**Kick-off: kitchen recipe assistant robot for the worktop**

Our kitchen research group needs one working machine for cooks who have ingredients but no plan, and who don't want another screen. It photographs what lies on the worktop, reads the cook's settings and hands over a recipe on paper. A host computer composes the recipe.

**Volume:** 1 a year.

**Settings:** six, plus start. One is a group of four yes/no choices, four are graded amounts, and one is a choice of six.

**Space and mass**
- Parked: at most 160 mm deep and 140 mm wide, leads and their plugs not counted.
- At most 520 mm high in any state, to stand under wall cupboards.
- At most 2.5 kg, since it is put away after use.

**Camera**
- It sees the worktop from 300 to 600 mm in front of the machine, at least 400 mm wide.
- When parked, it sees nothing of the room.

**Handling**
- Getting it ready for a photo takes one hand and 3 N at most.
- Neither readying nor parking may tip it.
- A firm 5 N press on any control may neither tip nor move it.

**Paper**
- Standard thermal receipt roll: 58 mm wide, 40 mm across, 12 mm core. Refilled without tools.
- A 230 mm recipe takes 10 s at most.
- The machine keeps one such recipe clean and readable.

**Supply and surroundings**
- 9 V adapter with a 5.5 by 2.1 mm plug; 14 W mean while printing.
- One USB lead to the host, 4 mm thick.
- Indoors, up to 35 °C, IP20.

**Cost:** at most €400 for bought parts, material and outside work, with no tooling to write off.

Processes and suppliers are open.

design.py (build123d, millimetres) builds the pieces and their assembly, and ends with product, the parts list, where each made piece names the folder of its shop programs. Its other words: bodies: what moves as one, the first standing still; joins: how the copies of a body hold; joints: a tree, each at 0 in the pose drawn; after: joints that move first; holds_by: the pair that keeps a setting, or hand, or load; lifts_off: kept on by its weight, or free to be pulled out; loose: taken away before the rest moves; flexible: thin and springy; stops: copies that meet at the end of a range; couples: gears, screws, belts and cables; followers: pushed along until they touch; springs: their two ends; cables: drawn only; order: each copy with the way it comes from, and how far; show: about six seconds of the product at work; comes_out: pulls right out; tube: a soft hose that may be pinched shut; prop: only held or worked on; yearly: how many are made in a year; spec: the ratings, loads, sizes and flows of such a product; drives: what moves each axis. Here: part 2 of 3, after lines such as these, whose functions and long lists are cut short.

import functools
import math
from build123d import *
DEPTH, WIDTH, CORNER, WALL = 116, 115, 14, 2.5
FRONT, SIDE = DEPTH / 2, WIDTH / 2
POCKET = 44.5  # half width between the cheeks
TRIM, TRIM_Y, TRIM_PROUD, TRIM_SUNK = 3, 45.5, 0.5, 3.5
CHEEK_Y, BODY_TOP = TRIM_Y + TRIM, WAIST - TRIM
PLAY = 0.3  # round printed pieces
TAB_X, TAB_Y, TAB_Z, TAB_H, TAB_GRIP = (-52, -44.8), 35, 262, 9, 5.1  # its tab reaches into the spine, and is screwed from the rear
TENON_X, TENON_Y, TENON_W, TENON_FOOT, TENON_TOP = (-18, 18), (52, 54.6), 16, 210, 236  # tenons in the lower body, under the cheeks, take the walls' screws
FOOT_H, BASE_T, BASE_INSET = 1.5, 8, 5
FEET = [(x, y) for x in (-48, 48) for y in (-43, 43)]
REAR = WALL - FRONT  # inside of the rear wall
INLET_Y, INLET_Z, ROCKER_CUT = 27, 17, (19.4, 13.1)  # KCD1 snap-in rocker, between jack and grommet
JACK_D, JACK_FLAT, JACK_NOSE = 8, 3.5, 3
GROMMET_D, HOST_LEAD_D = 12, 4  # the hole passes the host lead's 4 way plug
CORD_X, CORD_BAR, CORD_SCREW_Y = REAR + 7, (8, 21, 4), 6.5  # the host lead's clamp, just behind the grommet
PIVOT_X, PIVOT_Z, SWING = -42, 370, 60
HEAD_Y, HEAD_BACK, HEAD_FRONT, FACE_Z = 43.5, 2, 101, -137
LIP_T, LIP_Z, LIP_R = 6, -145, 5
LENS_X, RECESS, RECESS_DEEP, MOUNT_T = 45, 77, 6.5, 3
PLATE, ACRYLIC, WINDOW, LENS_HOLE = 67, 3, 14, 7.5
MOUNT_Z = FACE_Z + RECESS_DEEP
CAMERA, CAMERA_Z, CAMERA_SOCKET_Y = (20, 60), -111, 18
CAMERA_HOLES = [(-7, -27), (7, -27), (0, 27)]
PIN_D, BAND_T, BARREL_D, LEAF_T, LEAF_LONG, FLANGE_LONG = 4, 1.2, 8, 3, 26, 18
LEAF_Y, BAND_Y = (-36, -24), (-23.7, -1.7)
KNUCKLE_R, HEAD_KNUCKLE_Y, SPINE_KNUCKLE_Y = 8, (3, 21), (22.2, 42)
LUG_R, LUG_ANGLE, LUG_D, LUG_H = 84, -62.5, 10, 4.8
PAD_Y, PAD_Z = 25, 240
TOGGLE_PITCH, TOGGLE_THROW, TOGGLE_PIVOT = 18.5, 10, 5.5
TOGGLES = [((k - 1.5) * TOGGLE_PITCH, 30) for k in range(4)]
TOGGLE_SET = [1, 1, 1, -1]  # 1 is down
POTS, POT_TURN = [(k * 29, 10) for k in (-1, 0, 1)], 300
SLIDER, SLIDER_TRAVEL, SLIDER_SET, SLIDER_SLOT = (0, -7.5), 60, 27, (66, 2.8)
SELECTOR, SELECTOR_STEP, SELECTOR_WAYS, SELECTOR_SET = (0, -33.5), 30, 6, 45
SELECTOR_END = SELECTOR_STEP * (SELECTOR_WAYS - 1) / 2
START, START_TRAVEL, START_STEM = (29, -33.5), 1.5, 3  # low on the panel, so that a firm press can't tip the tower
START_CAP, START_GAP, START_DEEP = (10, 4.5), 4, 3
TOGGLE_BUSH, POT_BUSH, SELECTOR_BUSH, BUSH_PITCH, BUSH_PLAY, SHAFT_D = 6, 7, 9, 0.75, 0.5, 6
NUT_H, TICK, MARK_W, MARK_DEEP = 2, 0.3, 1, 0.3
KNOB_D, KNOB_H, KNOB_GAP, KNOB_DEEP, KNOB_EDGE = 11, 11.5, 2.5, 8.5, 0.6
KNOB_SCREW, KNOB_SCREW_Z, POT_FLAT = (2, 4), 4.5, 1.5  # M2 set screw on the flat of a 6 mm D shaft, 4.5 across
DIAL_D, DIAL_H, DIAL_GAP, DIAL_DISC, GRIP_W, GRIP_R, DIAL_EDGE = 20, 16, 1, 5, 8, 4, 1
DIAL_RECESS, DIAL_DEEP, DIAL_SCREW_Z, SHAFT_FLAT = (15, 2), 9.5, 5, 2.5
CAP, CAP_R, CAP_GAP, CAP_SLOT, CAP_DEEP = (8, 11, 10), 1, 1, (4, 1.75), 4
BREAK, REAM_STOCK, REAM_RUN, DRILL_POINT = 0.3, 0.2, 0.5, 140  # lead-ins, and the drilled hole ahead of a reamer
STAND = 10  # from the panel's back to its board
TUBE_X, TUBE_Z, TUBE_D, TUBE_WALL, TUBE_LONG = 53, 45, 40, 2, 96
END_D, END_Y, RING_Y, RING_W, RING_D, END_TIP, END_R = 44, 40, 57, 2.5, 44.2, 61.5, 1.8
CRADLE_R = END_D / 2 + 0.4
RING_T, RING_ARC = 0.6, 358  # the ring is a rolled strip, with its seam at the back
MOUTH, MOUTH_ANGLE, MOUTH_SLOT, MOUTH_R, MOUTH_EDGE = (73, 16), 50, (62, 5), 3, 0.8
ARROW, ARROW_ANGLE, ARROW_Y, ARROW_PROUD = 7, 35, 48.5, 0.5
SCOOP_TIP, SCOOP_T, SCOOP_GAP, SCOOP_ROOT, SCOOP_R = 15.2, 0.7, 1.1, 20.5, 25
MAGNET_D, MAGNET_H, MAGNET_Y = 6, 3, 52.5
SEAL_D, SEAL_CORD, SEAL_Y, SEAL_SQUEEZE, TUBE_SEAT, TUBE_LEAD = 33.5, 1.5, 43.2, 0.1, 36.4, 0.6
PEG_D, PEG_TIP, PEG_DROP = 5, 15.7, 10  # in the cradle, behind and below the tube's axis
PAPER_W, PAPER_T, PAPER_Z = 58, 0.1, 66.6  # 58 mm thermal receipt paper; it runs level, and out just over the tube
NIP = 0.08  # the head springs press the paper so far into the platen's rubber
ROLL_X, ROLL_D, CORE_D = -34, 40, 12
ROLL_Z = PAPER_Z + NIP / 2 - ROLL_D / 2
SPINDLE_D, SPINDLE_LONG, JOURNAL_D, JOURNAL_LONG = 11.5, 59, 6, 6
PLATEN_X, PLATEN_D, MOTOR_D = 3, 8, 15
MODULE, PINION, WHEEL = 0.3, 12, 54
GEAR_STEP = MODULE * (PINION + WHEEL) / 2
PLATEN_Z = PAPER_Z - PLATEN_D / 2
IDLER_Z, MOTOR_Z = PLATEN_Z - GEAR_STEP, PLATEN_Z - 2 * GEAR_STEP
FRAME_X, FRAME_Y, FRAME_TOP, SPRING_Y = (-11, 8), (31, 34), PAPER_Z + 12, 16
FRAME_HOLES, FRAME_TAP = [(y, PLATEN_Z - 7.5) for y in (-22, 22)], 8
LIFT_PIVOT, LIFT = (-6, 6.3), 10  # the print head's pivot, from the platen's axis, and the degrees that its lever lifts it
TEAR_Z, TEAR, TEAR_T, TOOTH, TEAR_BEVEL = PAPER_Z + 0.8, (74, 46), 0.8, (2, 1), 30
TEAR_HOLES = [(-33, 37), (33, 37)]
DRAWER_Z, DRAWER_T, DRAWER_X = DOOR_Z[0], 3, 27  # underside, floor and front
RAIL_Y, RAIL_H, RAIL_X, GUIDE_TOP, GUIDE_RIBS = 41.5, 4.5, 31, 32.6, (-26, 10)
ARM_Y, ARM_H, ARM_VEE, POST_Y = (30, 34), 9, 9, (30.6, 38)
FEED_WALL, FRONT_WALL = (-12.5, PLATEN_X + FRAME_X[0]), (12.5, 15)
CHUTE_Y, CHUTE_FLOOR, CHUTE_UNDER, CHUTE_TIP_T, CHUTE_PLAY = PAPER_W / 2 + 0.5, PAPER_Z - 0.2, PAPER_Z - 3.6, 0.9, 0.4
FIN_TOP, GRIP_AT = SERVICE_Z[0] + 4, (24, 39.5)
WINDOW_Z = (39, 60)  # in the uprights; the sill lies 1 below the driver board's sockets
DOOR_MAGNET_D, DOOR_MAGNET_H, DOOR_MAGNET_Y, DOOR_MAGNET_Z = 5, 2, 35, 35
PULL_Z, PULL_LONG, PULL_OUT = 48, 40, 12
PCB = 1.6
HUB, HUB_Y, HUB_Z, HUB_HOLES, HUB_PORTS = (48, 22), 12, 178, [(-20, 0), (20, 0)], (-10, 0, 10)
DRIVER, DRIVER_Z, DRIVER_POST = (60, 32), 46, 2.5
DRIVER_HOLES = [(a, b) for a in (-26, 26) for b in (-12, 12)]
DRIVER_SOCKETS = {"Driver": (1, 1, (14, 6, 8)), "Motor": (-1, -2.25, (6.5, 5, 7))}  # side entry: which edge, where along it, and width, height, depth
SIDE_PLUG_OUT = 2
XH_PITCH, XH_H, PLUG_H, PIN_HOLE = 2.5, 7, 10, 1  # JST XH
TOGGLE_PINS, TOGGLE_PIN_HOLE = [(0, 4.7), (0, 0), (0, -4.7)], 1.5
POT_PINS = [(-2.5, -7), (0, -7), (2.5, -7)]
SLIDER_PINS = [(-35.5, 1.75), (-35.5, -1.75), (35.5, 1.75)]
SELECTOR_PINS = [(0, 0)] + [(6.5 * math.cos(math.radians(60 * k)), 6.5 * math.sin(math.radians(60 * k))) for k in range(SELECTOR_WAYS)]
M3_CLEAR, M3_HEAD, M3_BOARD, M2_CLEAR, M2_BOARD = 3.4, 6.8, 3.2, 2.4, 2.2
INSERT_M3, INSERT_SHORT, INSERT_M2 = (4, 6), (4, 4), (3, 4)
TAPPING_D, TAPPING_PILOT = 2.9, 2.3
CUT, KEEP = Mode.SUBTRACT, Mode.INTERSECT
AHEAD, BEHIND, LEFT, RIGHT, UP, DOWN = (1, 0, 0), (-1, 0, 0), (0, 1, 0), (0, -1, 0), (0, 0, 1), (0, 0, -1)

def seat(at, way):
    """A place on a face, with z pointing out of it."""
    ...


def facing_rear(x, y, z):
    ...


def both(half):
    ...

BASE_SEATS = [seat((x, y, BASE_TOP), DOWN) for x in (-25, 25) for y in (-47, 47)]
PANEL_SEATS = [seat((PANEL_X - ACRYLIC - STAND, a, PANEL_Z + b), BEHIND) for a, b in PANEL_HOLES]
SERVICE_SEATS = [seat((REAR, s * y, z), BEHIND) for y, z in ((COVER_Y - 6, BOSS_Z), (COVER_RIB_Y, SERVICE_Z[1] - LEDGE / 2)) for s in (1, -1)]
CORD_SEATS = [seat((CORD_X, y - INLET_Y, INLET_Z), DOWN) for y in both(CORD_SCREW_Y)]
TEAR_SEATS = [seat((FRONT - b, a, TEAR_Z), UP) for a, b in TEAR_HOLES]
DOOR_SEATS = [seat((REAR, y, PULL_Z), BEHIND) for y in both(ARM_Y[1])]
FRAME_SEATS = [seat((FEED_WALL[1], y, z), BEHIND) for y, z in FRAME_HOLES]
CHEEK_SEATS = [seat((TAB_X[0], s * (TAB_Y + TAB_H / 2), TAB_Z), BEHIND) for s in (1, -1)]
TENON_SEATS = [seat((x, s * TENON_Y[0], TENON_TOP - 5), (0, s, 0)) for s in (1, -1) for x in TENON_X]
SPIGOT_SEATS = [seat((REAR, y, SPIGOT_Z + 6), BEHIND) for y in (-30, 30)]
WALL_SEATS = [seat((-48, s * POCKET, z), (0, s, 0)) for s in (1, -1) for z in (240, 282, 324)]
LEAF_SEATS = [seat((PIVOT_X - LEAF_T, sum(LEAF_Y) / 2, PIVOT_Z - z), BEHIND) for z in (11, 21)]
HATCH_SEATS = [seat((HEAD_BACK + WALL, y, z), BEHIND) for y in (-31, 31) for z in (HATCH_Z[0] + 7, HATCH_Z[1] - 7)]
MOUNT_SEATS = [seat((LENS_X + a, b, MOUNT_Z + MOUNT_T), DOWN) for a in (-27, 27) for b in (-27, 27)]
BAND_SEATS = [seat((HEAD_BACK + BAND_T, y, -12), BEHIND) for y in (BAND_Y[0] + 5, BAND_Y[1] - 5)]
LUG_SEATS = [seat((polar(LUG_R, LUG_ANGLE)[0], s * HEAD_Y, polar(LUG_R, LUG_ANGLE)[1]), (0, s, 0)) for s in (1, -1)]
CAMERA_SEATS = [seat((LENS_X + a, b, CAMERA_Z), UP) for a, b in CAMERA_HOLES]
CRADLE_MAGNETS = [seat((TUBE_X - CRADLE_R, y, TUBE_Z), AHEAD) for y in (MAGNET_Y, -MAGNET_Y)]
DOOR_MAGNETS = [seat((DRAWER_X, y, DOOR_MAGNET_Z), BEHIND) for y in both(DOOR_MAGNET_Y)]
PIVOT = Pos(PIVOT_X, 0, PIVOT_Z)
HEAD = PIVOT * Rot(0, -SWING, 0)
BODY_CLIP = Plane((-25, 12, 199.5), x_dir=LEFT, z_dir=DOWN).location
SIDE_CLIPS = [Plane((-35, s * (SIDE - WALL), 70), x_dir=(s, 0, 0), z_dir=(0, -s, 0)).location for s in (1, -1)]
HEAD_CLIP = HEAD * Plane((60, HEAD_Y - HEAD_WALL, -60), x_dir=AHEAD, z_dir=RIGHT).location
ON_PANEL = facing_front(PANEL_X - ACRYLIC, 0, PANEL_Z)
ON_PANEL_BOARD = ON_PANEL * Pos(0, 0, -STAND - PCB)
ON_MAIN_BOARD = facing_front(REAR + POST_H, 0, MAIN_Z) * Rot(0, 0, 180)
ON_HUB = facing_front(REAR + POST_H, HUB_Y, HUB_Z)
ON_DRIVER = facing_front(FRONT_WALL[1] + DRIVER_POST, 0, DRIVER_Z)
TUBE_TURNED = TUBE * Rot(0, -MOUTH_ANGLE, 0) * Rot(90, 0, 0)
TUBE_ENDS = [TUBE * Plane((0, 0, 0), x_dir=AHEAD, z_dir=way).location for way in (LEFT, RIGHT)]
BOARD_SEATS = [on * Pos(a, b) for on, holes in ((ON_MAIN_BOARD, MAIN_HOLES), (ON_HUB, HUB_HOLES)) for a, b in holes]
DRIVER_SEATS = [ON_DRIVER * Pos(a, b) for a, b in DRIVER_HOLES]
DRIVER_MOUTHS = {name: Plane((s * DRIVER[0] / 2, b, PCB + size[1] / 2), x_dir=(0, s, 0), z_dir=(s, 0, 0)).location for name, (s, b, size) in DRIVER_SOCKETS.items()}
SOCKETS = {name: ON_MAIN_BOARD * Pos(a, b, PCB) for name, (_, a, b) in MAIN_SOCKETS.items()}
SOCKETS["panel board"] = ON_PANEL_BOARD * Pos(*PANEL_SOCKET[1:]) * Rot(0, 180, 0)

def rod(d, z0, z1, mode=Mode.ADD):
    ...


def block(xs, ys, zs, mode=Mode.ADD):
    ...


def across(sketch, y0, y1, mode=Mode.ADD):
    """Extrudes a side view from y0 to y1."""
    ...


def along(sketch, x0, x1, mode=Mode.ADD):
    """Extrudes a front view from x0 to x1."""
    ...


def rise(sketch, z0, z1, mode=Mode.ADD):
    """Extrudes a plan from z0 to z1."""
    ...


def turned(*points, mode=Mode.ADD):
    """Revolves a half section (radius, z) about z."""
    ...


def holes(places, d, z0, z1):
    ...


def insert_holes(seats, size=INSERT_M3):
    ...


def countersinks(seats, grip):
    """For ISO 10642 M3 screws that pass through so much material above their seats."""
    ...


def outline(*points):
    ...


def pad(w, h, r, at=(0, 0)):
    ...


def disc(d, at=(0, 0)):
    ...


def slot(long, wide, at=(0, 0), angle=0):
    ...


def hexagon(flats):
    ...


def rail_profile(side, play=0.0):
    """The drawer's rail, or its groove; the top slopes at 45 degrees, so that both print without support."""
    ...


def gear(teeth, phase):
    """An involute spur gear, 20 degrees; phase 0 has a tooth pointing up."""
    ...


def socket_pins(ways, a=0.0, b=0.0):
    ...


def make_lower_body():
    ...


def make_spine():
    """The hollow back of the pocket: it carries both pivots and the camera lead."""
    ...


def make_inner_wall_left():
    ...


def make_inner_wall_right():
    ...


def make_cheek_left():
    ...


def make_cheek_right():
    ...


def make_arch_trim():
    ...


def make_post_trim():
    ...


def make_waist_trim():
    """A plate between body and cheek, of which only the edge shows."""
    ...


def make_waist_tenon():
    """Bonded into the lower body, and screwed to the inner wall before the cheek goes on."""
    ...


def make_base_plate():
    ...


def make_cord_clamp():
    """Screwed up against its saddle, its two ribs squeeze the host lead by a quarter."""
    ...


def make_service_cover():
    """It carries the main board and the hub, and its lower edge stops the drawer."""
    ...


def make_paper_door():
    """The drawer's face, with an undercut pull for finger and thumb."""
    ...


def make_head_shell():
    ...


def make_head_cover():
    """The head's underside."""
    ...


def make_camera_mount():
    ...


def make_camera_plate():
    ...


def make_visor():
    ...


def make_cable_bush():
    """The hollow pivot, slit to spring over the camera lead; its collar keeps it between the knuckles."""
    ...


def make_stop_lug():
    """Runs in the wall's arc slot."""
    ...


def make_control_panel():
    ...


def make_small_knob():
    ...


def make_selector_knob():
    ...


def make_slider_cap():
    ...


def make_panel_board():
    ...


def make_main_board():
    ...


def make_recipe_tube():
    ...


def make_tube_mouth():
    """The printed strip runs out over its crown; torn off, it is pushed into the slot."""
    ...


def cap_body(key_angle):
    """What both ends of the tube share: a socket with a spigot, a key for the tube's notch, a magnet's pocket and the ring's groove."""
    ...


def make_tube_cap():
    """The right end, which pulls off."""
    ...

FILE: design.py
def make_tube_end():
    """The left end, bonded on; its y points down."""
    triangle = outline((-ARROW / 2, ARROW_Y - ARROW / 2), (ARROW / 2, ARROW_Y), (-ARROW / 2, ARROW_Y + ARROW / 2))
    with BuildPart() as arrow:
        extrude(Plane.YZ.rotated((0, 0, -ARROW_ANGLE)).offset(END_D / 2 - 1) * triangle, amount=3)
        rod(END_D + 2 * ARROW_PROUD, END_Y, RING_Y, KEEP)
    with BuildPart() as end:
        add(cap_body(-MOUTH_ANGLE))
        add(arrow.part)
        holes([seat((-PEG_TIP, PEG_DROP, MAGNET_Y), BEHIND)], PEG_D + 2 * PLAY, -0.4, END_D / 2)  # for the cradle's peg
    return end.part


def make_cap_ring():
    """Sprung over the cap's end into its groove, and bonded."""
    inner, outer = RING_D / 2 - RING_T, RING_D / 2
    with BuildPart() as ring:
        revolve(Plane.XZ * outline((inner, 0), (outer, 0), (outer, RING_W), (inner, RING_W)), Axis.Z, RING_ARC)
    return ring.part


# The printer's drawer

def make_printer_drawer():
    """Pulled out to the rear, it bares the roll, the printer's throat and the head's lever."""
    floor, (inner, outer), (post, flank) = DRAWER_Z + DRAWER_T, ARM_Y, POST_Y
    arm_top, tip = ROLL_Z + ARM_H, CHUTE_FLOOR - CHUTE_TIP_T
    arm = outline((REAR, DRAWER_Z), (FEED_WALL[1], DRAWER_Z), (FEED_WALL[1], PAPER_Z + 2), (FEED_WALL[0] - 2, PAPER_Z + 2), (ROLL_X + ARM_VEE + 1, arm_top), (REAR, arm_top))
    vee = outline((ROLL_X, arm_top - ARM_VEE), (ROLL_X + ARM_VEE, arm_top), (ROLL_X - ARM_VEE, arm_top))
    lip = PLATEN_X + FRAME_X[1] + PLAY
    chute = outline((lip, CHUTE_UNDER), (lip, CHUTE_FLOOR - 1.1), (lip + 8, CHUTE_FLOOR), (FRONT - 1, CHUTE_FLOOR), (FRONT - 1, tip), (TUBE_X - 5, tip), (TUBE_X - 15, CHUTE_UNDER))
    kerb = outline((FRONT_WALL[0], CHUTE_UNDER), (FRONT_WALL[0], TEAR_Z), (FRONT - 3, TEAR_Z), (FRONT - 3, tip), (TUBE_X - 5, tip), (TUBE_X - 15, CHUTE_UNDER))
    with BuildPart() as drawer:
        block((REAR, REAR + 7), both(inner), (DRAWER_Z, floor))
        block((FEED_WALL[0], DRAWER_X), both(inner), (DRAWER_Z, floor))
        # the feed wall carries the mechanism, and its top ramps the paper up into the throat
        across(outline((FEED_WALL[0], floor), (FEED_WALL[1], floor), (FEED_WALL[1], PAPER_Z - 1.2), (FEED_WALL[1] - 1, PAPER_Z - 1.2), (FEED_WALL[0], PAPER_Z - 4.5)), *both(inner))
        block(FRONT_WALL, both(post), (floor, CHUTE_UNDER))
        across(chute, *both(CHUTE_Y))
        with Locations(*DRIVER_SEATS):
            rod(7, -DRIVER_POST, 0)
        for s in (1, -1):
            along(rail_profile(s), REAR, RAIL_X)
            rise(outline((RAIL_X, s * (RAIL_Y - 2)), (RAIL_X, s * RAIL_Y), (DRAWER_X, s * RAIL_Y)), DRAWER_Z, GUIDE_TOP, CUT)
            across(arm, s * inner, s * outer)
            block((REAR, REAR + 8.5), (s * inner, s * flank), (PULL_Z - 4.5, PULL_Z + 4.5))
            block((REAR, DRAWER_X), (s * inner, s * flank), (DRAWER_Z, GUIDE_TOP))
            # upright with the magnet, a window and a grip for the leads, and the fin that stops the drawer
            block((FRONT_WALL[0], DRAWER_X), (s * post, s * flank), (DRAWER_Z, TEAR_Z))
            block((FRONT_WALL[0], DRAWER_X), (s * flank, s * RAIL_Y), (GUIDE_TOP + 2 * PLAY, TEAR_Z))
            block((FRONT_WALL[1] + 2, DRAWER_X), (s * post, s * RAIL_Y), WINDOW_Z, CUT)
            block((FRONT_WALL[0], DRAWER_X), (s * flank, s * RAIL_Y), WINDOW_Z, CUT)
            rise(slot(6, 3, (GRIP_AT[0], s * (GRIP_AT[1] + 1.5)), 90), WINDOW_Z[1], TEAR_Z, CUT)
            block((FRONT_WALL[0], GRIP_AT[0] - 3), (s * (TEAR[0] / 2 + PLAY), s * RAIL_Y), (TEAR_Z, FIN_TOP))
            across(kerb, s * CHUTE_Y, s * TEAR[0] / 2)
        # the spindle drops down a V into its slots
        across(slot(2 * ARM_H + JOURNAL_D + PLAY, JOURNAL_D + PLAY, (ROLL_X, arm_top + PLAY / 3), 90), *both(SIDE), CUT)
        across(vee, *both(SIDE), CUT)
        countersinks(FRAME_SEATS, FEED_WALL[1] - FEED_WALL[0])
        insert_holes(DOOR_SEATS)
        insert_holes(DRIVER_SEATS, INSERT_SHORT)
        insert_holes(TEAR_SEATS, INSERT_M2)
        holes(DOOR_MAGNETS, DOOR_MAGNET_D + 0.2, 0, DOOR_MAGNET_H)
    return drawer.part


def make_roll_spindle():
    with BuildPart() as spindle:
        rod(SPINDLE_D, *both(SPINDLE_LONG / 2))
        rod(JOURNAL_D, *both(SPINDLE_LONG / 2 + JOURNAL_LONG))
        rims = spindle.edges().filter_by(GeomType.CIRCLE).filter_by(lambda e: e.radius > JOURNAL_D / 2 + 1 or abs(e.center().Z) > SPINDLE_LONG / 2 + 1)
        chamfer(rims, 2 * BREAK)
    return spindle.part


def make_tear_bar():
    teeth = [(k * TOOTH[0] / 2 - TEAR[0] / 2, TOOTH[1] * (1 - k % 2)) for k in range(2 * TEAR[0] // TOOTH[0] + 1)]
    run = TEAR_T / math.tan(math.radians(TEAR_BEVEL))
    with BuildPart() as bar:
        rise(outline(*teeth, (TEAR[0] / 2, TEAR[1]), (-TEAR[0] / 2, TEAR[1])), 0, TEAR_T)
        along(outline((0, 0), (run, TEAR_T), (0, TEAR_T)), *both(TEAR[0]), CUT)
        holes(TEAR_HOLES, M2_CLEAR, 0, TEAR_T)
    return bar.part


# Bought: the print mechanism, about the platen's axis

def make_printer_frame():
    (back, front), (inner, outer), top = FRAME_X, FRAME_Y, FRAME_TOP - PLATEN_Z
    stop = LIFT_PIVOT[1] + 0.8 / math.cos(math.radians(LIFT)) + (6 - LIFT_PIVOT[0]) * math.tan(math.radians(LIFT))
    with BuildPart() as frame:
        for s in (1, -1):
            block(FRAME_X, (s * inner, s * outer), (-11, top))
            rise(outline((back, s * inner), (back, s * (PAPER_W / 2 + 1.2)), (-6, s * (PAPER_W / 2 + PLAY)), (-5, s * (PAPER_W / 2 + PLAY)), (-5, s * inner)), 0, 4.7)
        # flared throat, and the stripper that hands the paper on to the chute
        across(outline((back, -11), (-5, -11), (-5, 3.9), (-6, 3.9), (back, 2.6)), *both(inner))
        across(outline((back, 7), (-7.3, 5), (-7.3, 8), (back, 8)), *both(inner))
        across(outline((3.2, 2.9), (front, 3.5), (front, 0), (4.4, 0), (4.4, 1.2)), *both(inner))
        # the springs' bridge, with the stop for the lifted head
        block((-3, front), both(inner), (top - 3, top))
        block((4.5, 6), both(4), (stop, top))
        # gear housing, open toward the front, with the idler's pin
        across(pad(20, 39, 6, (-1, -9.5)), inner, outer + 7)
        across(pad(24, 36.4, 4.7, (2.5, -9.3)), outer, outer + 6, CUT)
        across(disc(1.5, (0, -GEAR_STEP)), outer, outer + 6)
        across(disc(2.6), -outer, outer + 7, CUT)
        across(disc(1.6, LIFT_PIVOT), *both(outer), CUT)
        across(disc(2, (0, -2 * GEAR_STEP)), inner, outer, CUT)
        block((back + 1, back + 4), both(2), (1.5, 4), CUT)  # the paper sensor looks up here
        with Locations(*[seat((back, y, z - PLATEN_Z), BEHIND) for y, z in FRAME_HOLES]):
            rod(6, -FRAME_TAP, 0)
            rod(3, -FRAME_TAP, 0, CUT)
    return frame.part


def make_print_head():
    """Pressing its lever down lifts it off the platen."""
    z, (x, level) = PLATEN_D / 2 + PAPER_T, LIFT_PIVOT
    with BuildPart() as head:
        across(outline((x, z + 1), (-3.5, z), (5, z), (5, z + 1)), *both(PAPER_W / 2 - 1))
        block((x - 1, 7), both(FRAME_Y[0] - 0.1), (z + 1, level + 0.8))
        across(disc(1.5, LIFT_PIVOT), *both(FRAME_Y[1] - 0.5))
        across(outline((x - 0.5, level), (x + 1.5, level), (x + 1.5, 15), (x - 10, 15), (x - 10, 13), (x - 0.5, 13)), -28, -10)
    return head.part


def make_head_spring():
    with BuildPart() as spring:
        rod(4.5, 0, FRAME_TOP - PAPER_Z - PAPER_T - 6)
        rod(3.5, 0, FRAME_TOP, CUT)
    return spring.part


def make_platen():
    with BuildPart() as platen:
        across(disc(PLATEN_D + 2 * NIP), *both(PAPER_W / 2))
        across(disc(4), *both(PAPER_W / 2), CUT)
    return platen.part


def make_platen_shaft():
    wheel = gear(WHEEL, 0.5)
    with BuildPart() as shaft:
        across(disc(4), *both(FRAME_Y[0] - 0.2))
        across(disc(2.5), -FRAME_Y[1], FRAME_Y[1] + 7)
        across(wheel, FRAME_Y[1] + 3.4, FRAME_Y[1] + 5.6)
    return shaft.part


def make_idler_gear():
    wheel, pinion = gear(WHEEL, 0.5), gear(PINION, 0)
    with BuildPart() as idler:
        across(wheel, FRAME_Y[1] + 0.1, FRAME_Y[1] + 2.4)
        across(pinion, FRAME_Y[1] + 2.4, FRAME_Y[1] + 5.9)
        across(disc(1.56), 0, SIDE, CUT)
    return idler.part


def make_feed_motor():
    face = FRAME_Y[0]
    with BuildPart() as motor:
        across(disc(MOTOR_D), face - 12, face)
        across(disc(5), face - 13.5, face - 12)
        block(both(3), (face - 10, face - 2), (-MOTOR_D / 2 - 2, 1 - MOTOR_D / 2))
        across(disc(7.4), face - 11, face - 1, CUT)
        across(disc(1.56), face - 13, face, CUT)
    return motor.part


def make_feed_rotor():
    face, pinion = FRAME_Y[0], gear(PINION, 0)
    with BuildPart() as rotor:
        across(disc(7), face - 10.9, face - 1.1)
        across(disc(1.5), face - 12.8, FRAME_Y[1] + 0.2)
        across(pinion, FRAME_Y[1] + 0.2, FRAME_Y[1] + 2.8)
    return rotor.part


def make_paper_roll():
    with BuildPart() as roll:
        rod(ROLL_D, *both(PAPER_W / 2))
        rod(CORE_D, *both(PAPER_W / 2), CUT)
    return roll.part


def make_paper_strip():
    with BuildPart() as strip:
        block((ROLL_X - 1, FRONT), both(PAPER_W / 2), (0, PAPER_T))
    return strip.part


def make_recipe():
    """A printed strip, coiled against the tube's wall and the mouth's scoop."""
    bore = TUBE_D - 2 * TUBE_WALL
    with BuildSketch() as coil:
        for inset, mode in ((0, Mode.ADD), (2 * PAPER_T, CUT)):
            add(disc(bore - 2 * inset) & pad(bore, 2 * bore, 1, (SCOOP_TIP - inset - bore / 2, 0)), mode=mode)
    with BuildPart() as recipe:
        rise(coil.sketch, *both(PAPER_W / 2))
    return recipe.part


# Bought: hinge, camera and boards

def make_hinge_leaf():
    with BuildPart() as leaf:
        across(disc(BARREL_D), *LEAF_Y)
        block((-LEAF_T, 0), LEAF_Y, (-LEAF_LONG, 0))
        across(disc(PIN_D), LEAF_Y[1], BAND_Y[1])
        holes([PIVOT.inverse() * place for place in LEAF_SEATS], 3, -LEAF_T, 0)
    return leaf.part


def make_hinge_band():
    """In its barrel a wrapped spring band drags a friction sleeve round on closing, and unwinds and slips on opening."""
    with BuildPart() as band:
        across(disc(BARREL_D), *BAND_Y)
        block((HEAD_BACK, HEAD_BACK + BAND_T), BAND_Y, (-FLANGE_LONG, 0))
        across(disc(PIN_D), *BAND_Y, CUT)
        holes(BAND_SEATS, M3_CLEAR, 0, BAND_T)
    return band.part


def make_webcam():
    nose = MOUNT_Z + 0.2 - CAMERA_Z
    with BuildPart() as camera:
        rise(pad(*CAMERA, 1.5), 0, PCB)
        block(both(8), both(8), (-7, 0))
        turned((0, -7), (6, -7), (6, nose + 7), (7, nose + 7), (7, nose + 3.7), (3.2, nose + 3.7), (3.2, nose), (2, nose), (0, nose + 0.5))  # M12 lens
        with Locations((7, -13), (7, 13)):
            rod(3, -3, 0)
        block(both(3.5), (-12, -5), (PCB, PCB + 1))
        block(both(4.5), (CAMERA_SOCKET_Y - 2, CAMERA_SOCKET_Y + 2), (PCB, PCB + 6))
        holes(CAMERA_HOLES, M2_BOARD, 0, PCB)
    return camera.part


def make_usb_hub():
    with BuildPart() as hub:
        rise(pad(*HUB, 1.5), 0, PCB)
        for a in HUB_PORTS:
            block((a - 2.3, a + 2.3), (-3, 8), (PCB, PCB + 8))
        block(both(5), (-9.5, -5), (PCB, PCB + 1.6))
        holes(HUB_HOLES, M3_BOARD, 0, PCB)
    return hub.part


def make_printer_driver():
    with BuildPart() as driver:
        rise(pad(*DRIVER, 1.5), 0, PCB)
        # keyed sockets for supply and serial, and for motor and sensor; clamp for the head's flat cable
        for name, (_, _, (w, h, deep)) in DRIVER_SOCKETS.items():
            with Locations(DRIVER_MOUTHS[name]):
                block(both(w / 2), both(h / 2), (-deep, 0))
                block(both(w / 2 - 0.8), both(h / 2 - 0.8), (2 - deep, 0), CUT)
                block(both(0.8), (0, h / 2), (3 - deep, 0), CUT)
        block((-30, -25), (2, 8.5), (PCB, PCB + 2.5))
        block((-4, 4), both(4), (PCB, PCB + 1.4))
        block((-17, -11), (-5, 1), (PCB, PCB + 1.2))
        with Locations((-10, 9), (14, -2)):
            rod(6.3, PCB, PCB + 7.7)
        holes(DRIVER_HOLES, M3_BOARD, 0, PCB)
    return driver.part


def make_side_plug(w, h, deep):
    with BuildPart() as plug:
        block(both(w / 2 - 0.8), both(h / 2 - 0.78), (2 - deep, SIDE_PLUG_OUT))
        block(both(0.7), (0, h / 2 - 0.1), (3.2 - deep, SIDE_PLUG_OUT))
        block(both(w / 2), both(h / 2 - 0.78), (SIDE_PLUG_OUT - 1, SIDE_PLUG_OUT))
    return plug.part


# Bought: switches and potentiometers, z = 0 at the panel's back

def legs(pins, d, z):
    with Locations(*pins):
        rod(d, z - PCB - 1.4, z)


def make_toggle_switch():
    with BuildPart() as switch:
        block(both(4), both(6.5), (-STAND, 0))
        rod(TOGGLE_BUSH, 0, TOGGLE_PIVOT + 2)
        with Locations((0, 0, TOGGLE_PIVOT)):
            Sphere(1.85, mode=CUT)
        rod(2.8, TOGGLE_PIVOT, TOGGLE_PIVOT + 2, CUT)
        legs(TOGGLE_PINS, TOGGLE_PIN_HOLE - 0.2, -STAND)
    return switch.part


def make_toggle_lever():
    with BuildPart() as lever:
        Sphere(1.8)
        turned((0, 0), (1, 0), (1, 2.6), (1.2, 9.8), (0, 9.8))
        with Locations((0, 0, 9.8)):
            Sphere(1.25)
    return lever.part


def rotary_case(bush, sweep):
    """Bush, bore and stop groove of a rotary control."""
    rod(bush, 0, ACRYLIC + NUT_H + 0.2)
    rod(4.06, -6, ACRYLIC + NUT_H + 0.2, CUT)
    with BuildSketch() as groove:
        SlotArc(Edge.make_circle(2.8, Plane.XY, 90 - sweep / 2, 90 + sweep / 2), 1.04)
    rise(groove.sketch, -5.1, -2.9, CUT)
    rod(5.6, -5.1, -4.1, CUT)


def rotary_shaft(d, top):
    """Shaft with the peg that runs in the stop groove."""
    rod(4, -5.9, ACRYLIC + NUT_H + 0.3)
    rod(d, ACRYLIC + NUT_H + 0.3, top)
    rod(5.5, -5, -4.2)
    with Locations((0, 2.8)):
        rod(1, -5, -3)


def make_potentiometer():
    with BuildPart() as pot:
        block(both(4.8), (-5.5, 4.8), (-STAND, 0))
        block(both(3.8), (-7.8, -5.5), (-STAND, 2 - STAND))
        rotary_case(POT_BUSH, POT_TURN)
        legs(POT_PINS, PIN_HOLE - 0.2, -STAND)
    return pot.part


def make_pot_shaft():
    top = ACRYLIC + KNOB_GAP + KNOB_DEEP
    with BuildPart() as shaft:
        rotary_shaft(SHAFT_D - 0.03, top)
        block(both(SHAFT_D), (-SHAFT_D, -POT_FLAT), (top - 7, top), CUT)
    return shaft.part


def make_rotary_switch():
    with BuildPart() as switch:
        rod(17, -STAND, 0)
        rotary_case(SELECTOR_BUSH, 2 * SELECTOR_END)
        legs(SELECTOR_PINS, PIN_HOLE - 0.2, -STAND)
    return switch.part


def make_selector_shaft():
    top = ACRYLIC + DIAL_GAP + DIAL_DEEP - 1
    with BuildPart() as shaft:
        rotary_shaft(SHAFT_D - 0.03, top)
        block(both(SHAFT_D), (-SHAFT_D, -SHAFT_FLAT), (top - 5.5, top), CUT)
    return shaft.part


def make_slide_pot():
    with BuildPart() as pot:
        block(both(37.5), both(4.5), (-STAND, 6.5 - STAND))
        block(both(SLIDER_TRAVEL / 2 + 5), both(3), (1.5 - STAND, 5.5 - STAND), CUT)
        block(both(SLIDER_TRAVEL / 2 + 3), both(1), (5.5 - STAND, 0), CUT)
        legs(SLIDER_PINS, PIN_HOLE - 0.2, -STAND)
    return pot.part


def make_slider_lever():
    with BuildPart() as lever:
        block(both(5), both(2.95), (1.55 - STAND, 5.45 - STAND))
        rise(slot(CAP_SLOT[0] + 0.08, CAP_SLOT[1] + 0.08), 5.45 - STAND, ACRYLIC + CAP_GAP + CAP_DEEP)
    return lever.part


def make_start_switch():
    with BuildPart() as switch:
        block(both(4), both(6.5), (-STAND, 0))
        rod(TOGGLE_BUSH, 0, ACRYLIC + NUT_H + 0.2)
        rod(START_STEM + 0.2, -2, ACRYLIC + NUT_H + 0.2, CUT)
        rod(5.2, -4 - START_TRAVEL, -2, CUT)
        legs(TOGGLE_PINS, TOGGLE_PIN_HOLE - 0.2, -STAND)
    return switch.part


def make_start_plunger():
    """Its flange keeps it in the switch."""
    with BuildPart() as plunger:
        rod(5, -4, -2)
        rod(START_STEM, -2, ACRYLIC + START_GAP + START_DEEP)
    return plunger.part


def make_start_cap():
    """Pushed onto the plunger once the nut is on."""
    with BuildPart() as cap:
        rod(START_CAP[0], 0, START_CAP[1])
        chamfer(cap.edges().group_by(Axis.Z)[-1], 2 * BREAK)
        rod(START_STEM, 0, START_DEEP, CUT)
    return cap.part

def make_rocker():
    with BuildPart() as rocker:
        block(both(9.5), both(6.35), (-11, 0))
        block(both(10.5), both(7.5), (0, 2))
        across(outline((-8.3, 2), (8.3, 2), (8.3, 5), (0, 3.2), (-8.3, 2.6)), *both(5))
        for s in (1, -1):
            block((s * 3.1, s * 3.9), both(2.4), (-17, -11))
            across(outline((s * 9.5, -WALL), (s * 10.1, -WALL), (s * 9.5, -8)), *both(3))
    return rocker.part


def make_jack():
    """Fitted from inside, with its nut outside; the flat keeps it from turning."""
    with BuildPart() as jack:
        rod(JACK_D, -WALL, JACK_NOSE)
        block(both(JACK_D), (JACK_FLAT, JACK_D), (-WALL, JACK_NOSE), CUT)
        rod(10.5, -WALL - 2, -WALL)
        rod(9, -13, -WALL - 2)
        rod(5.5, JACK_NOSE - 9.5, JACK_NOSE, CUT)
        rod(2, JACK_NOSE - 9.5, JACK_NOSE - 2)
    return jack.part


def make_power_plug():
    with BuildPart() as plug:
        turned((1, -9.4), (2.76, -9.4), (2.76, 0), (4.8, 0), (4.8, 16), (3.2, 18), (2.4, 26), (0, 26), (0, -1), (1, -1))
    return plug.part


def make_grommet():
    with BuildPart() as grommet:
        rod(GROMMET_D, -WALL, 0)
        rod(GROMMET_D + 2.5, -WALL - 1.5, -WALL)
        turned((0, 0), (GROMMET_D / 2 + 1.5, 0), (GROMMET_D / 2 + 1.5, 1.5), (2.8, 8), (0, 8))
        rod(4, -WALL - 1.5, 8, CUT)
        block(both(0.1), (-GROMMET_D, 0), (-WALL - 1.5, 8), CUT)
    return grommet.part


def make_cable_clip():
    with BuildPart() as clip:
        block(both(6.5), both(5), (0, 6.4))
        block(both(5), both(5), (1, 5.2), CUT)
        block((-6.5, -5), both(5), (1, 2.4), CUT)
    return clip.part


def make_socket(ways):
    half = (ways - 1) * XH_PITCH / 2 + 2.45
    with BuildPart() as socket:
        block(both(half), (-3.4, 2.35), (0, XH_H))
        block(both(half - 0.8), (-2.6, 1.55), (2, XH_H), CUT)
        block(both(0.8), (1.55, 2.35), (3, XH_H), CUT)
        legs(socket_pins(ways), PIN_HOLE - 0.2, 0)
    return socket.part


def make_plug(ways):
    half = (ways - 1) * XH_PITCH / 2 + 2.45
    with BuildPart() as plug:
        block(both(half - 0.8), (-2.62, 1.57), (2, PLUG_H))
        block(both(0.7), (1.55, 2.2), (3.2, PLUG_H))
        block(both(half), (-2.6, 1.55), (PLUG_H - 1, PLUG_H))
    return plug.part


# Bought: standard parts

def make_sleeve(d, bore, z0, z1):
    with BuildPart() as sleeve:
        rod(d, z0, z1)
        if bore:
            rod(bore, z0, z1, CUT)
    return sleeve.part


def make_screw(kind, d, long):
    head = {"countersunk": [(d / 2, -1.86), (3.36, 0), (0, 0)],
            "button": [(d / 2, 0), (2.85, 0), (2.85, 0.3), (2.3, 1.1), (1.3, 1.65), (0, 1.65)],
            "tapping": [(d / 2, 0), (2.75, 0), (2.75, 1.4), (1.8, 2.4), (0, 2.4)],
            "pan": [(d / 2, 0), (2, 0), (2, 0.7), (1.2, 1.6), (0, 1.6)],
            "set": [(d / 2, 0), (0, 0)]}[kind]
    with BuildPart() as screw:
        turned((0, -long), (d / 2 - 0.3, -long), (d / 2, 0.3 - long), *head)
        rise(hexagon(d / 2 + 0.2), head[-1][1] - 1.2, head[-1][1], CUT)
    return screw.part


def make_nut(d, flats):
    with BuildPart() as nut:
        rise(hexagon(flats), 0, NUT_H)
        rod(d, 0, NUT_H, CUT)
    return nut.part


def make_foot(d, h):
    with BuildPart() as foot:
        turned((0, 0), (0, -h), (0.42 * d, -h), (d / 2, 0))
    return foot.part


def make_o_ring():
    with BuildPart() as ring:
        Torus((SEAL_D + SEAL_CORD) / 2, SEAL_CORD / 2)
    return ring.part


def above(seats, grip, frame=Location()):
    return [frame * place * Pos(0, 0, grip) for place in seats]


if __name__ == "__main__":
    insert, short_insert, small_insert = (make_sleeve(d, d - 1, -long, 0) for d, long in (INSERT_M3, INSERT_SHORT, INSERT_M2))
    flat8, flat10, flat14 = (make_screw("countersunk", 3, long) for long in (8, 10, 14))
    button6, pan5, tapping, clip = make_screw("button", 3, 6), make_screw("pan", 2, 5), make_screw("tapping", TAPPING_D, 9.5), make_cable_clip()
    magnet, thin_magnet = (make_sleeve(d, 0, 0, h) for d, h in ((MAGNET_D, MAGNET_H), (DOOR_MAGNET_D, DOOR_MAGNET_H)))
    post_trim, waist_trim, arch_trim, lug, tenon = make_post_trim(), make_waist_trim(), make_arch_trim(), make_stop_lug(), make_waist_tenon()
    toggle, lever, toggle_nut = make_toggle_switch(), make_toggle_lever(), make_nut(TOGGLE_BUSH, 8)
    pot, pot_shaft, pot_nut, knob = make_potentiometer(), make_pot_shaft(), make_nut(POT_BUSH, 10), make_small_knob()
    cap_ring, spring, knob_screw = make_cap_ring(), make_head_spring(), make_screw("set", *KNOB_SCREW)
    foot, bumper = make_foot(10, FOOT_H), make_foot(8, HEAD_BACK)
    socket, plug = ({ways: make(ways) for ways in (2, 4, 6, 12)} for make in (make_socket, make_plug))
    on_selector = ON_PANEL * Pos(*SELECTOR) * Rot(0, 0, SELECTOR_SET)
    on_slider = ON_PANEL * Pos(SLIDER_SET, SLIDER[1])
    printer, jack = Pos(PLATEN_X, 0, PLATEN_Z), facing_rear(-FRONT, INLET_Y, INLET_Z)
    on_roll = Pos(ROLL_X, 0, ROLL_Z) * Rot(90, 0, 0)
    assembly = Compound(children=[
        Location() * make_lower_body(),  # Lower body-1
        Location() * make_spine(),  # Spine-1
        Location() * make_inner_wall_left(),  # Inner wall left-1
        Location() * make_inner_wall_right(),  # Inner wall right-1
        Location() * make_cheek_left(),  # Cheek left-1
        Location() * make_cheek_right(),  # Cheek right-1
        *[Pos(0, y, 0) * Rot(90, 0, 0) * arch_trim for y in (CHEEK_Y, -TRIM_Y)],  # Arch trim
        *[Rot(0, 0, a) * Pos(0, 0, BODY_TOP) * waist_trim for a in (0, 180)],  # Waist trim
        *[Rot(0, 0, a) * Pos(FRONT, y, TUBE_Z + CRADLE_R) * Rot(90, 0, 0) * post_trim for a in (0, 180) for y in both(TRIM_Y + TRIM / 2)],  # Post trim
        *[Rot(0, 0, a) * Pos(x, 0, 0) * tenon for a in (0, 180) for x in TENON_X],  # Waist tenon
        Location() * make_service_cover(),  # Service cover-1
        Pos(0, 0, FOOT_H) * make_base_plate(),  # Base plate-1
        *[Pos(x, y, FOOT_H) * foot for x, y in FEET],  # Foot
        *[seat((PIVOT_X, y, PAD_Z), BEHIND) * bumper for y in both(PAD_Y)],  # Head bumper
        *[place * insert for place in BASE_SEATS + SERVICE_SEATS],  # Body insert
        *[place * insert for place in WALL_SEATS + SPIGOT_SEATS],  # Spine insert
        *[place * short_insert for place in TENON_SEATS],  # Wall insert
        *[place * insert for place in CHEEK_SEATS],  # Cheek insert
        *[place * flat14 for place in above(BASE_SEATS, BASE_T)],  # Base screw
        *[place * flat8 for place in above(SERVICE_SEATS, WALL)],  # Service screw
        *[place * flat8 for place in above(SPIGOT_SEATS, WALL)],  # Spine screw
        *[place * flat8 for place in above(WALL_SEATS, CHEEK_Y - POCKET)],  # Wall screw
        *[place * flat8 for place in above(TENON_SEATS, TENON_Y[1] - TENON_Y[0])],  # Waist screw
        *[place * flat10 for place in above(CHEEK_SEATS, TAB_GRIP)],  # Cheek screw
        *[place * magnet for place in above(CRADLE_MAGNETS, -MAGNET_H)],  # Cradle magnet
        *[place * thin_magnet for place in above(DOOR_MAGNETS, -DOOR_MAGNET_H) + DOOR_MAGNETS],  # Drawer magnet
        jack * make_jack(),  # Power jack-1
        jack * make_nut(JACK_D, 11),  # Jack nut-1
        jack * Pos(0, 0, JACK_NOSE) * make_power_plug(),  # Power plug-1
        facing_rear(-FRONT, -INLET_Y, INLET_Z) * make_grommet(),  # Grommet-1
        Pos(CORD_X, -INLET_Y, INLET_Z) * make_cord_clamp(),  # Cord clamp-1
        *[place * tapping for place in above(CORD_SEATS, CORD_BAR[2])],  # Cord screw
        facing_rear(-FRONT, 0, INLET_Z) * make_rocker(),  # Rocker switch-1
        *[place * clip for place in (BODY_CLIP, *SIDE_CLIPS, HEAD_CLIP)],  # Cable clip

        HEAD * make_head_shell(),  # Head shell-1
        HEAD * make_head_cover(),  # Head cover-1
        HEAD * make_camera_mount(),  # Camera mount-1
        HEAD * Pos(LENS_X, 0, MOUNT_Z - ACRYLIC) * make_camera_plate(),  # Camera plate-1
        HEAD * Pos(LENS_X, 0, CAMERA_Z) * make_webcam(),  # Webcam-1
        HEAD * Pos(HEAD_FRONT - LIP_T / 2, 0, LIP_Z) * Rot(0, 0, 90) * make_visor(),  # Visor-1
        HEAD * seat((0, HEAD_KNUCKLE_Y[1], 0), LEFT) * make_cable_bush(),  # Cable bush-1
        PIVOT * make_hinge_leaf(),  # Hinge leaf-1
        HEAD * make_hinge_band(),  # Hinge band-1
        *[HEAD * place * lug for place in LUG_SEATS],  # Stop lug
        *[HEAD * place * insert for place in HATCH_SEATS + BAND_SEATS + MOUNT_SEATS + LUG_SEATS],  # Head insert
        *[HEAD * place * small_insert for place in CAMERA_SEATS],  # Camera insert
        *[place * flat8 for place in above(HATCH_SEATS, WALL, HEAD)],  # Cover screw
        *[place * flat8 for place in above(MOUNT_SEATS, MOUNT_T, HEAD)],  # Mount screw
        *[place * flat10 for place in above(LUG_SEATS, LUG_H, HEAD)],  # Lug screw, thread lock
        *[place * button6 for place in above(BAND_SEATS, BAND_T, HEAD)],  # Band screw, thread lock
        *[place * button6 for place in above(LEAF_SEATS, 3)],  # Leaf screw, thread lock
        *[place * pan5 for place in above(CAMERA_SEATS, PCB, HEAD)],  # Camera screw

        ON_PANEL * make_control_panel(),  # Control panel-1
        ON_PANEL_BOARD * make_panel_board(),  # Panel board-1
        *[ON_PANEL * Pos(*at) * toggle for at in TOGGLES],  # Toggle switch
        *[ON_PANEL * Pos(*at, TOGGLE_PIVOT) * Rot(way * TOGGLE_THROW, 0, 0) * lever for at, way in zip(TOGGLES, TOGGLE_SET)],  # Toggle lever
        *[ON_PANEL * Pos(*at, ACRYLIC) * Rot(0, 0, 30) * toggle_nut for at in [*TOGGLES, START]],  # Toggle nut
        *[ON_PANEL * Pos(*at) * pot for at in POTS],  # Potentiometer
        *[ON_PANEL * Pos(*at) * pot_shaft for at in POTS],  # Pot shaft
        *[ON_PANEL * Pos(*at, ACRYLIC) * Rot(0, 0, 30) * pot_nut for at in POTS],  # Pot nut
        *[ON_PANEL * Pos(*at, ACRYLIC + KNOB_GAP) * knob for at in POTS],  # Small knob
        *[ON_PANEL * Pos(*at) * seat((0, -POT_FLAT - KNOB_SCREW[1], ACRYLIC + KNOB_GAP + KNOB_SCREW_Z), RIGHT) * knob_screw for at in POTS],  # Knob screw, thread lock
        ON_PANEL * Pos(*SLIDER) * make_slide_pot(),  # Slide pot-1
        on_slider * make_slider_lever(),  # Slider lever-1
        on_slider * Pos(0, 0, ACRYLIC + CAP_GAP) * make_slider_cap(),  # Slider cap-1
        ON_PANEL * Pos(*SELECTOR) * make_rotary_switch(),  # Rotary switch-1
        on_selector * make_selector_shaft(),  # Selector shaft-1
        ON_PANEL * Pos(*SELECTOR, ACRYLIC) * make_nut(SELECTOR_BUSH, 11),  # Selector nut-1
        on_selector * Pos(0, 0, ACRYLIC + DIAL_GAP) * make_selector_knob(),  # Selector knob-1
        on_selector * seat((0, -SHAFT_FLAT - 6, ACRYLIC + DIAL_GAP + DIAL_SCREW_Z), RIGHT) * make_screw("set", 3, 6),  # Set screw, thread lock-1
        ON_PANEL * Pos(*START) * make_start_switch(),  # Start switch-1
        ON_PANEL * Pos(*START) * make_start_plunger(),  # Start plunger-1
        ON_PANEL * Pos(*START, ACRYLIC + START_GAP) * make_start_cap(),  # Start cap-1
        *[place * tapping for place in above(PANEL_SEATS, PCB)],  # Panel screw

        *[place * insert for place in BOARD_SEATS],  # Cover insert
        *[place * button6 for place in above(BOARD_SEATS, PCB)],  # Board screw
        ON_MAIN_BOARD * make_main_board(),  # Main board-1
        ON_HUB * make_usb_hub(),  # USB hub-1
        SOCKETS["inlet"] * socket[2],  # Inlet socket-1
        SOCKETS["inlet"] * plug[2],  # Inlet plug-1
        SOCKETS["switch"] * socket[4],  # Switch socket-1
        SOCKETS["switch"] * plug[4],  # Switch plug-1
        SOCKETS["printer"] * socket[6],  # Printer socket-1
        SOCKETS["printer"] * plug[6],  # Printer plug-1
        *[SOCKETS[name] * socket[12] for name in ("panel", "panel board")],  # Panel socket
        *[SOCKETS[name] * plug[12] for name in ("panel", "panel board")],  # Panel plug

        Location() * make_printer_drawer(),  # Printer drawer-1
        Location() * make_paper_door(),  # Paper door-1
        *[place * insert for place in DOOR_SEATS],  # Door insert
        *[place * flat8 for place in above(DOOR_SEATS, WALL)],  # Door screw
        ON_DRIVER * make_printer_driver(),  # Printer driver-1
        *[place * short_insert for place in DRIVER_SEATS],  # Driver insert
        *[place * button6 for place in above(DRIVER_SEATS, PCB)],  # Driver screw
        ON_DRIVER * DRIVER_MOUTHS["Driver"] * make_side_plug(*DRIVER_SOCKETS["Driver"][2]),  # Driver plug-1
        ON_DRIVER * DRIVER_MOUTHS["Motor"] * make_side_plug(*DRIVER_SOCKETS["Motor"][2]),  # Motor plug-1
        printer * make_printer_frame(),  # Printer frame-1
        printer * make_print_head(),  # Print head-1
        *[Pos(PLATEN_X, y, PAPER_Z + PAPER_T + 3) * spring for y in both(SPRING_Y)],  # Head spring
        printer * make_platen(),  # Platen-1
        printer * make_platen_shaft(),  # Platen shaft-1
        Pos(PLATEN_X, 0, IDLER_Z) * make_idler_gear(),  # Idler gear-1
        Pos(PLATEN_X, 0, MOTOR_Z) * make_feed_motor(),  # Feed motor-1
        Pos(PLATEN_X, 0, MOTOR_Z) * make_feed_rotor(),  # Feed rotor-1
        *[place * flat10 for place in above(FRAME_SEATS, FEED_WALL[1] - FEED_WALL[0])],  # Printer screw
        on_roll * make_roll_spindle(),  # Roll spindle-1
        on_roll * make_paper_roll(),  # Paper roll-1
        Pos(0, 0, PAPER_Z) * make_paper_strip(),  # Paper strip-1
        Plane((FRONT, 0, TEAR_Z), x_dir=LEFT, z_dir=UP).location * make_tear_bar(),  # Tear bar-1
        *[place * small_insert for place in TEAR_SEATS],  # Tear bar insert
        *[place * pan5 for place in above(TEAR_SEATS, TEAR_T)],  # Tear bar screw

        TUBE_TURNED * make_recipe_tube(),  # Recipe tube-1
        TUBE_TURNED * make_tube_mouth(),  # Tube mouth-1
        TUBE_TURNED * make_recipe(),  # Recipe-1
        TUBE_ENDS[0] * make_tube_end(),  # Tube end-1
        TUBE_ENDS[1] * make_tube_cap(),  # Tube cap-1
        *[end * Pos(0, 0, RING_Y) * Rot(0, 0, 180) * cap_ring for end in TUBE_ENDS],  # Cap ring
        TUBE_ENDS[1] * Pos(0, 0, SEAL_Y) * make_o_ring(),  # Cap O-ring-1
        *[end * seat((MAGNET_H + 0.2 - END_D / 2, 0, MAGNET_Y), BEHIND) * magnet for end in TUBE_ENDS],  # Cap magnet
    ])


def copies(name, *numbers):
    """copies("Foot", 4) gives all four, copies("Foot", 2, 3) the second and third."""
    first, last = numbers if len(numbers) == 2 else (1, *numbers)
    return [f"{name}-{k}" for k in range(first, last + 1)]


def point(frame, *at):
    return [round(v, 2) for v in (frame * Pos(*at)).position]


def way(frame, *direction):
    return [round(v, 4) for v in (frame * Pos(*direction)).position - frame.position]


def made(name, material, finish, **more):
    return {name: {"folder": name.lower().replace(" ", "_"), "material": material, "finish": finish, **more}}


def unit(designation, parts):
    return {name: {"bought": designation, "finish": finish, "grams": grams, **(more[0] if more else {})} for name, (finish, grams, *more) in parts.items()}


def standard(designation, *names):
    return {name: {"bought": designation} for name in names}


def threads(male, d, pitch, *spans):
    return {"threads": [{"male": male, "d": d, "pitch": pitch, "from": list(a), "to": list(b)} for a, b in spans]}


def bush_thread(d, top):
    return threads(True, d, BUSH_PITCH, ((0, 0, 0), (0, 0, top)))


def nut(name, d, flats, pitch=BUSH_PITCH):
    return unit(f"panel nut M{d}x{pitch}, {flats} across flats", {name: ("chrome", 0.6, threads(False, d, pitch, ((0, 0, 0), (0, 0, NUT_H))))})


def joined(kind, names, *hosts):
    return [[name, hosts[k * len(hosts) // len(names)], kind] for k, name in enumerate(names)]


def put(names, source=UP, travel=30):
    return {"put": [names] if isinstance(names, str) else names, "from": list(source), "travel": travel}


def lead(d, finish, *through):
    return {"d": d, "finish": finish, "through": [[body, *map(list, rest)] for body, *rest in through]}


def plug_end(name, body="frame", arriving=False, a=0):
    return body, point(SOCKETS[name], a, -0.5, PLUG_H), way(SOCKETS[name], 0, 0, -1 if arriving else 1)


def driver_plug(name, a=0):
    mouth = ON_DRIVER * DRIVER_MOUTHS[name]
    return "drawer", point(mouth, a, 0, SIDE_PLUG_OUT), way(mouth, *DOWN)


def in_clip(body, clip, a, *direction):
    return body, point(clip, a, 0, 3.1), way(clip, *direction)


def hub_port(k, direction):
    return "frame", point(ON_HUB, HUB_PORTS[k], 2.5, PCB + 8), direction


def in_head(at, direction):
    return "head", point(HEAD, *at), way(HEAD, *direction)


RED, RED_ACRYLIC, SILVER = "#e2202a paint", "#da434a plastic", "aluminium"
OUT_OF_FACE, OUT_OF_BACK = way(HEAD, *DOWN), way(HEAD, *BEHIND)
ROTARY_TOP = ACRYLIC + NUT_H + 0.2

product = {
    "name": "Countertop recipe assistant robot",
    "yearly": 1,
    "pieces": {
        **{k: v for name in ("Lower body", "Spine", "Inner wall left", "Inner wall right", "Cheek left", "Cheek right", "Service cover", "Paper door",
                             "Head shell", "Head cover", "Camera mount", "Tube cap", "Tube end") for k, v in made(name, "PLA", RED).items()},
        **made("Waist tenon", "PLA", "red plastic"),
        **made("Printer drawer", "PETG", "black plastic"),
        **made("Cord clamp", "PETG", "black plastic"),
        **made("Tube mouth", "resin", "#c9cbd6 paint"),
        **{k: v for name in ("Arch trim", "Waist trim", "Post trim") for k, v in made(name, "aluminium 5052-H32", SILVER).items()},
        **{k: v for name in ("Visor", "Slider cap") for k, v in made(name, "aluminium 6061-T6", SILVER).items()},
        **made("Cap ring", "aluminium 5052-H32", SILVER, flexible=True),
        **made("Small knob", "aluminium 6061-T6", SILVER, **threads(False, KNOB_SCREW[0], 0.4, ((0, -KNOB_D / 2, KNOB_SCREW_Z), (0, -SHAFT_D / 2, KNOB_SCREW_Z)))),
        **made("Selector knob", "aluminium 6061-T6", SILVER, **threads(False, 3, 0.5, ((0, -DIAL_D / 2, DIAL_SCREW_Z), (0, -SHAFT_D / 2, DIAL_SCREW_Z)))),
        **made("Control panel", "acrylic", RED_ACRYLIC),
        **made("Camera plate", "acrylic", RED_ACRYLIC),
        **made("Recipe tube", "acrylic", "clear"),
        **made("Cable bush", "acetal (POM)", "white plastic"),
        **made("Stop lug", "acetal (POM)", "black plastic"),
        **made("Roll spindle", "acetal (POM)", "white plastic"),
        **made("Base plate", "mild steel S235", "zinc steel"),
        **made("Tear bar", "stainless steel 304", "stainless steel"),
        **{k: v for name in ("Main board", "Panel board") for k, v in made(name, "FR4", "green plastic").items()},
        **unit("one-way friction torque hinge 0.45 N m closing, 0.1 N m opening, 4 mm pin in a wrapped spring band", {
            "Hinge leaf": ("zinc steel", 11, threads(False, 3, 0.5, *((point(PIVOT.inverse() * place, 0, 0, 0), point(PIVOT.inverse() * place, 0, 0, -LEAF_T)) for place in LEAF_SEATS))),
            "Hinge band": ("blackened steel", 9)}),
        **unit("thermal print mechanism 58 mm, 203 dpi, 9 V 12 W, with 15 mm stepper motor, 20.25:1 gears, head-up lever, paper sensor and thermistor", {
            "Printer frame": ("black plastic", 16, threads(False, 3, 0.5, *(((FRAME_X[0], y, z - PLATEN_Z), (FRAME_X[0] + FRAME_TAP, y, z - PLATEN_Z)) for y, z in FRAME_HOLES))),
            "Print head": ("#e8e4d4 plastic", 8), "Head spring": ("steel", 0.2), "Platen": ("black rubber", 2.6, {"material": "rubber"}), "Platen shaft": ("steel", 7),
            "Idler gear": ("white plastic", 0.7), "Feed motor": ("zinc steel", 10), "Feed rotor": ("brass", 2)}),
        **unit("printer driver board, TTL serial, paper autoload, 5 to 9 V", {"Printer driver": ("#1c4f9c plastic", 14)}),
        **unit("keyed 6 way crimp housing for the driver board's supply and serial socket, 3 A", {"Driver plug": ("white plastic", 0.4)}),
        **unit("keyed 8 way crimp housing for the driver board's motor and sensor socket, 1 A", {"Motor plug": ("white plastic", 0.2)}),
        **unit("USB webcam module 1080p, 90 degree M12 lens, 5 V 1 W", {"Webcam": ("black plastic", 12)}),
        **unit("USB 2.0 hub board, two ports, 5 V", {"USB hub": ("#1c4f9c plastic", 7)}),
        **unit("miniature toggle switch SPDT, M6 bush", {"Toggle switch": ("chrome", 3.5, bush_thread(TOGGLE_BUSH, TOGGLE_PIVOT + 2)), "Toggle lever": ("chrome", 0.6)}),
        **unit("9 mm rotary potentiometer 10k, 6 mm D shaft", {"Potentiometer": ("zinc steel", 4, bush_thread(POT_BUSH, ROTARY_TOP)), "Pot shaft": (SILVER, 1)}),
        **unit("slide potentiometer 10k, 60 mm travel, serrated lever", {"Slide pot": ("blackened steel", 8), "Slider lever": ("black plastic", 0.5)}),
        **unit("17 mm rotary switch with detents, 1 pole 6 ways", {"Rotary switch": ("zinc steel", 8, bush_thread(SELECTOR_BUSH, ROTARY_TOP)), "Selector shaft": (SILVER, 1)}),
        **unit("miniature momentary push switch SPDT, M6 bush, with push-on cap", {
            "Start switch": ("chrome", 3, bush_thread(TOGGLE_BUSH, ROTARY_TOP)), "Start plunger": ("white plastic", 0.3), "Start cap": ("white plastic", 0.4)}),
        **unit("snap-in rocker switch KCD1, 6 A", {"Rocker switch": ("black plastic", 5)}),
        **unit("DC panel jack 5.5 x 2.1, 5 A, rear mounting", {"Power jack": ("chrome", 3, threads(True, JACK_D, 1, ((0, 0, -WALL), (0, 0, JACK_NOSE))))}),
        **unit("DC plug 5.5 x 2.1 of a 9 V 3 A adapter", {"Power plug": ("white plastic", 4)}),
        **unit("self-adhesive cable clip 13 x 10, nylon", {"Cable clip": ("white plastic", 0.4)}),
        **unit("split strain relief grommet for a 4 mm lead", {"Grommet": ("black rubber", 0.6, {"material": "rubber"})}),
        **nut("Toggle nut", TOGGLE_BUSH, 8), **nut("Pot nut", POT_BUSH, 10), **nut("Selector nut", SELECTOR_BUSH, 11), **nut("Jack nut", JACK_D, 11, 1),
        **{k: v for name, ways in (("Inlet", 2), ("Switch", 4), ("Printer", 6), ("Panel", 12)) for part, kind in (("socket", "header"), ("plug", "crimp housing"))
           for k, v in unit(f"JST XH {ways} way {kind}, 3 A", {f"{name} {part}": ("white plastic", round(0.1 * ways + 0.1, 1))}).items()},
        **unit("thermal paper roll 58 x 40", {"Paper roll": ("white paper", 50, {"material": "card"})}),
        **unit("thermal paper 58 mm, the roll's free end", {"Paper strip": ("white paper", 0.2, {"material": "card", "flexible": True})}),
        **unit("thermal paper 58 mm, a printed recipe", {"Recipe": ("white paper", 1, {"material": "card", "prop": True, "flexible": True})}),
        **standard("INSERT M3x6", "Body insert", "Spine insert", "Cheek insert", "Head insert", "Cover insert", "Door insert"),
        **standard("INSERT M3x4", "Wall insert", "Driver insert"),
        **standard("INSERT M2x4", "Tear bar insert", "Camera insert"),
        **standard("ISO10642 M3x14", "Base screw"),
        **standard("ISO10642 M3x10", "Cheek screw", "Printer screw", "Lug screw, thread lock"),
        **standard("ISO10642 M3x8", "Service screw", "Spine screw", "Wall screw", "Waist screw", "Cover screw", "Mount screw", "Door screw"),
        **standard("ISO7380 M3x6", "Band screw, thread lock", "Leaf screw, thread lock", "Board screw", "Driver screw"),
        **standard("ISO7045 M2x5", "Camera screw", "Tear bar screw"),
        **standard("ISO4026 M3x6", "Set screw, thread lock"),
        **standard("ISO4026 M2x4", "Knob screw, thread lock"),
        **standard("TAPPING 2.9x9.5", "Panel screw", "Cord screw"),
        # The cradle's left magnet shows north and its right one south, so that a tube turned end for end is pushed away
        **standard("MAGNET 6x3", "Cradle magnet", "Cap magnet"),
        **standard("MAGNET 5x2", "Drawer magnet"),
        **standard("FOOT 10x1.5", "Foot"),
        **standard("FOOT 8x2", "Head bumper"),
        "Cap O-ring": {"bought": "ORING 33.5x1.5", "material": "silicone"},  # 50 Shore A
    },
    "bodies": {
        "frame": ["Lower body-1"],
        "head": ["Head shell-1", "Head cover-1", "Camera mount-1", "Camera plate-1", "Webcam-1", "Visor-1",
                 "Cable bush-1",  # it floats, and may turn with either knuckle
                 "Cable clip-4", "Hinge band-1", *copies("Stop lug", 2), *copies("Head insert", 12), *copies("Camera insert", 3),
                 *copies("Cover screw", 4), *copies("Mount screw", 4), *copies("Camera screw", 3),
                 *copies("Lug screw, thread lock", 2), *copies("Band screw, thread lock", 2)],
        "start": ["Start cap-1", "Start plunger-1"],
        **{f"toggle {k}": [f"Toggle lever-{k}"] for k in (1, 2, 3, 4)},
        **{f"knob {k}": [f"Small knob-{k}", f"Pot shaft-{k}", f"Knob screw, thread lock-{k}"] for k in (1, 2, 3)},
        "slider": ["Slider cap-1", "Slider lever-1"],
        "selector": ["Selector knob-1", "Selector shaft-1", "Set screw, thread lock-1"],
        "platen": ["Platen shaft-1", "Platen-1"], "idler": ["Idler gear-1"], "rotor": ["Feed rotor-1"],
        "strip": ["Paper strip-1"], "roll": ["Roll spindle-1", "Paper roll-1"],  # the roll hangs loose on its spindle
        "drawer": ["Printer drawer-1", "Paper door-1", "Printer frame-1", "Feed motor-1", "Printer driver-1", "Tear bar-1", *copies("Head spring", 2), *copies("Drawer magnet", 3, 4),
                   "Driver plug-1", "Motor plug-1",
                   *copies("Door insert", 2), *copies("Door screw", 2), *copies("Driver insert", 4), *copies("Driver screw", 4), *copies("Printer screw", 2),
                   *copies("Tear bar insert", 2), *copies("Tear bar screw", 2)],
        "print head": ["Print head-1"],
        "tube": ["Recipe tube-1", "Tube mouth-1", "Recipe-1", "Tube end-1", "Cap ring-1", "Cap magnet-1"],
        "tube cap": ["Tube cap-1", "Cap ring-2", "Cap O-ring-1", "Cap magnet-2"],
    },
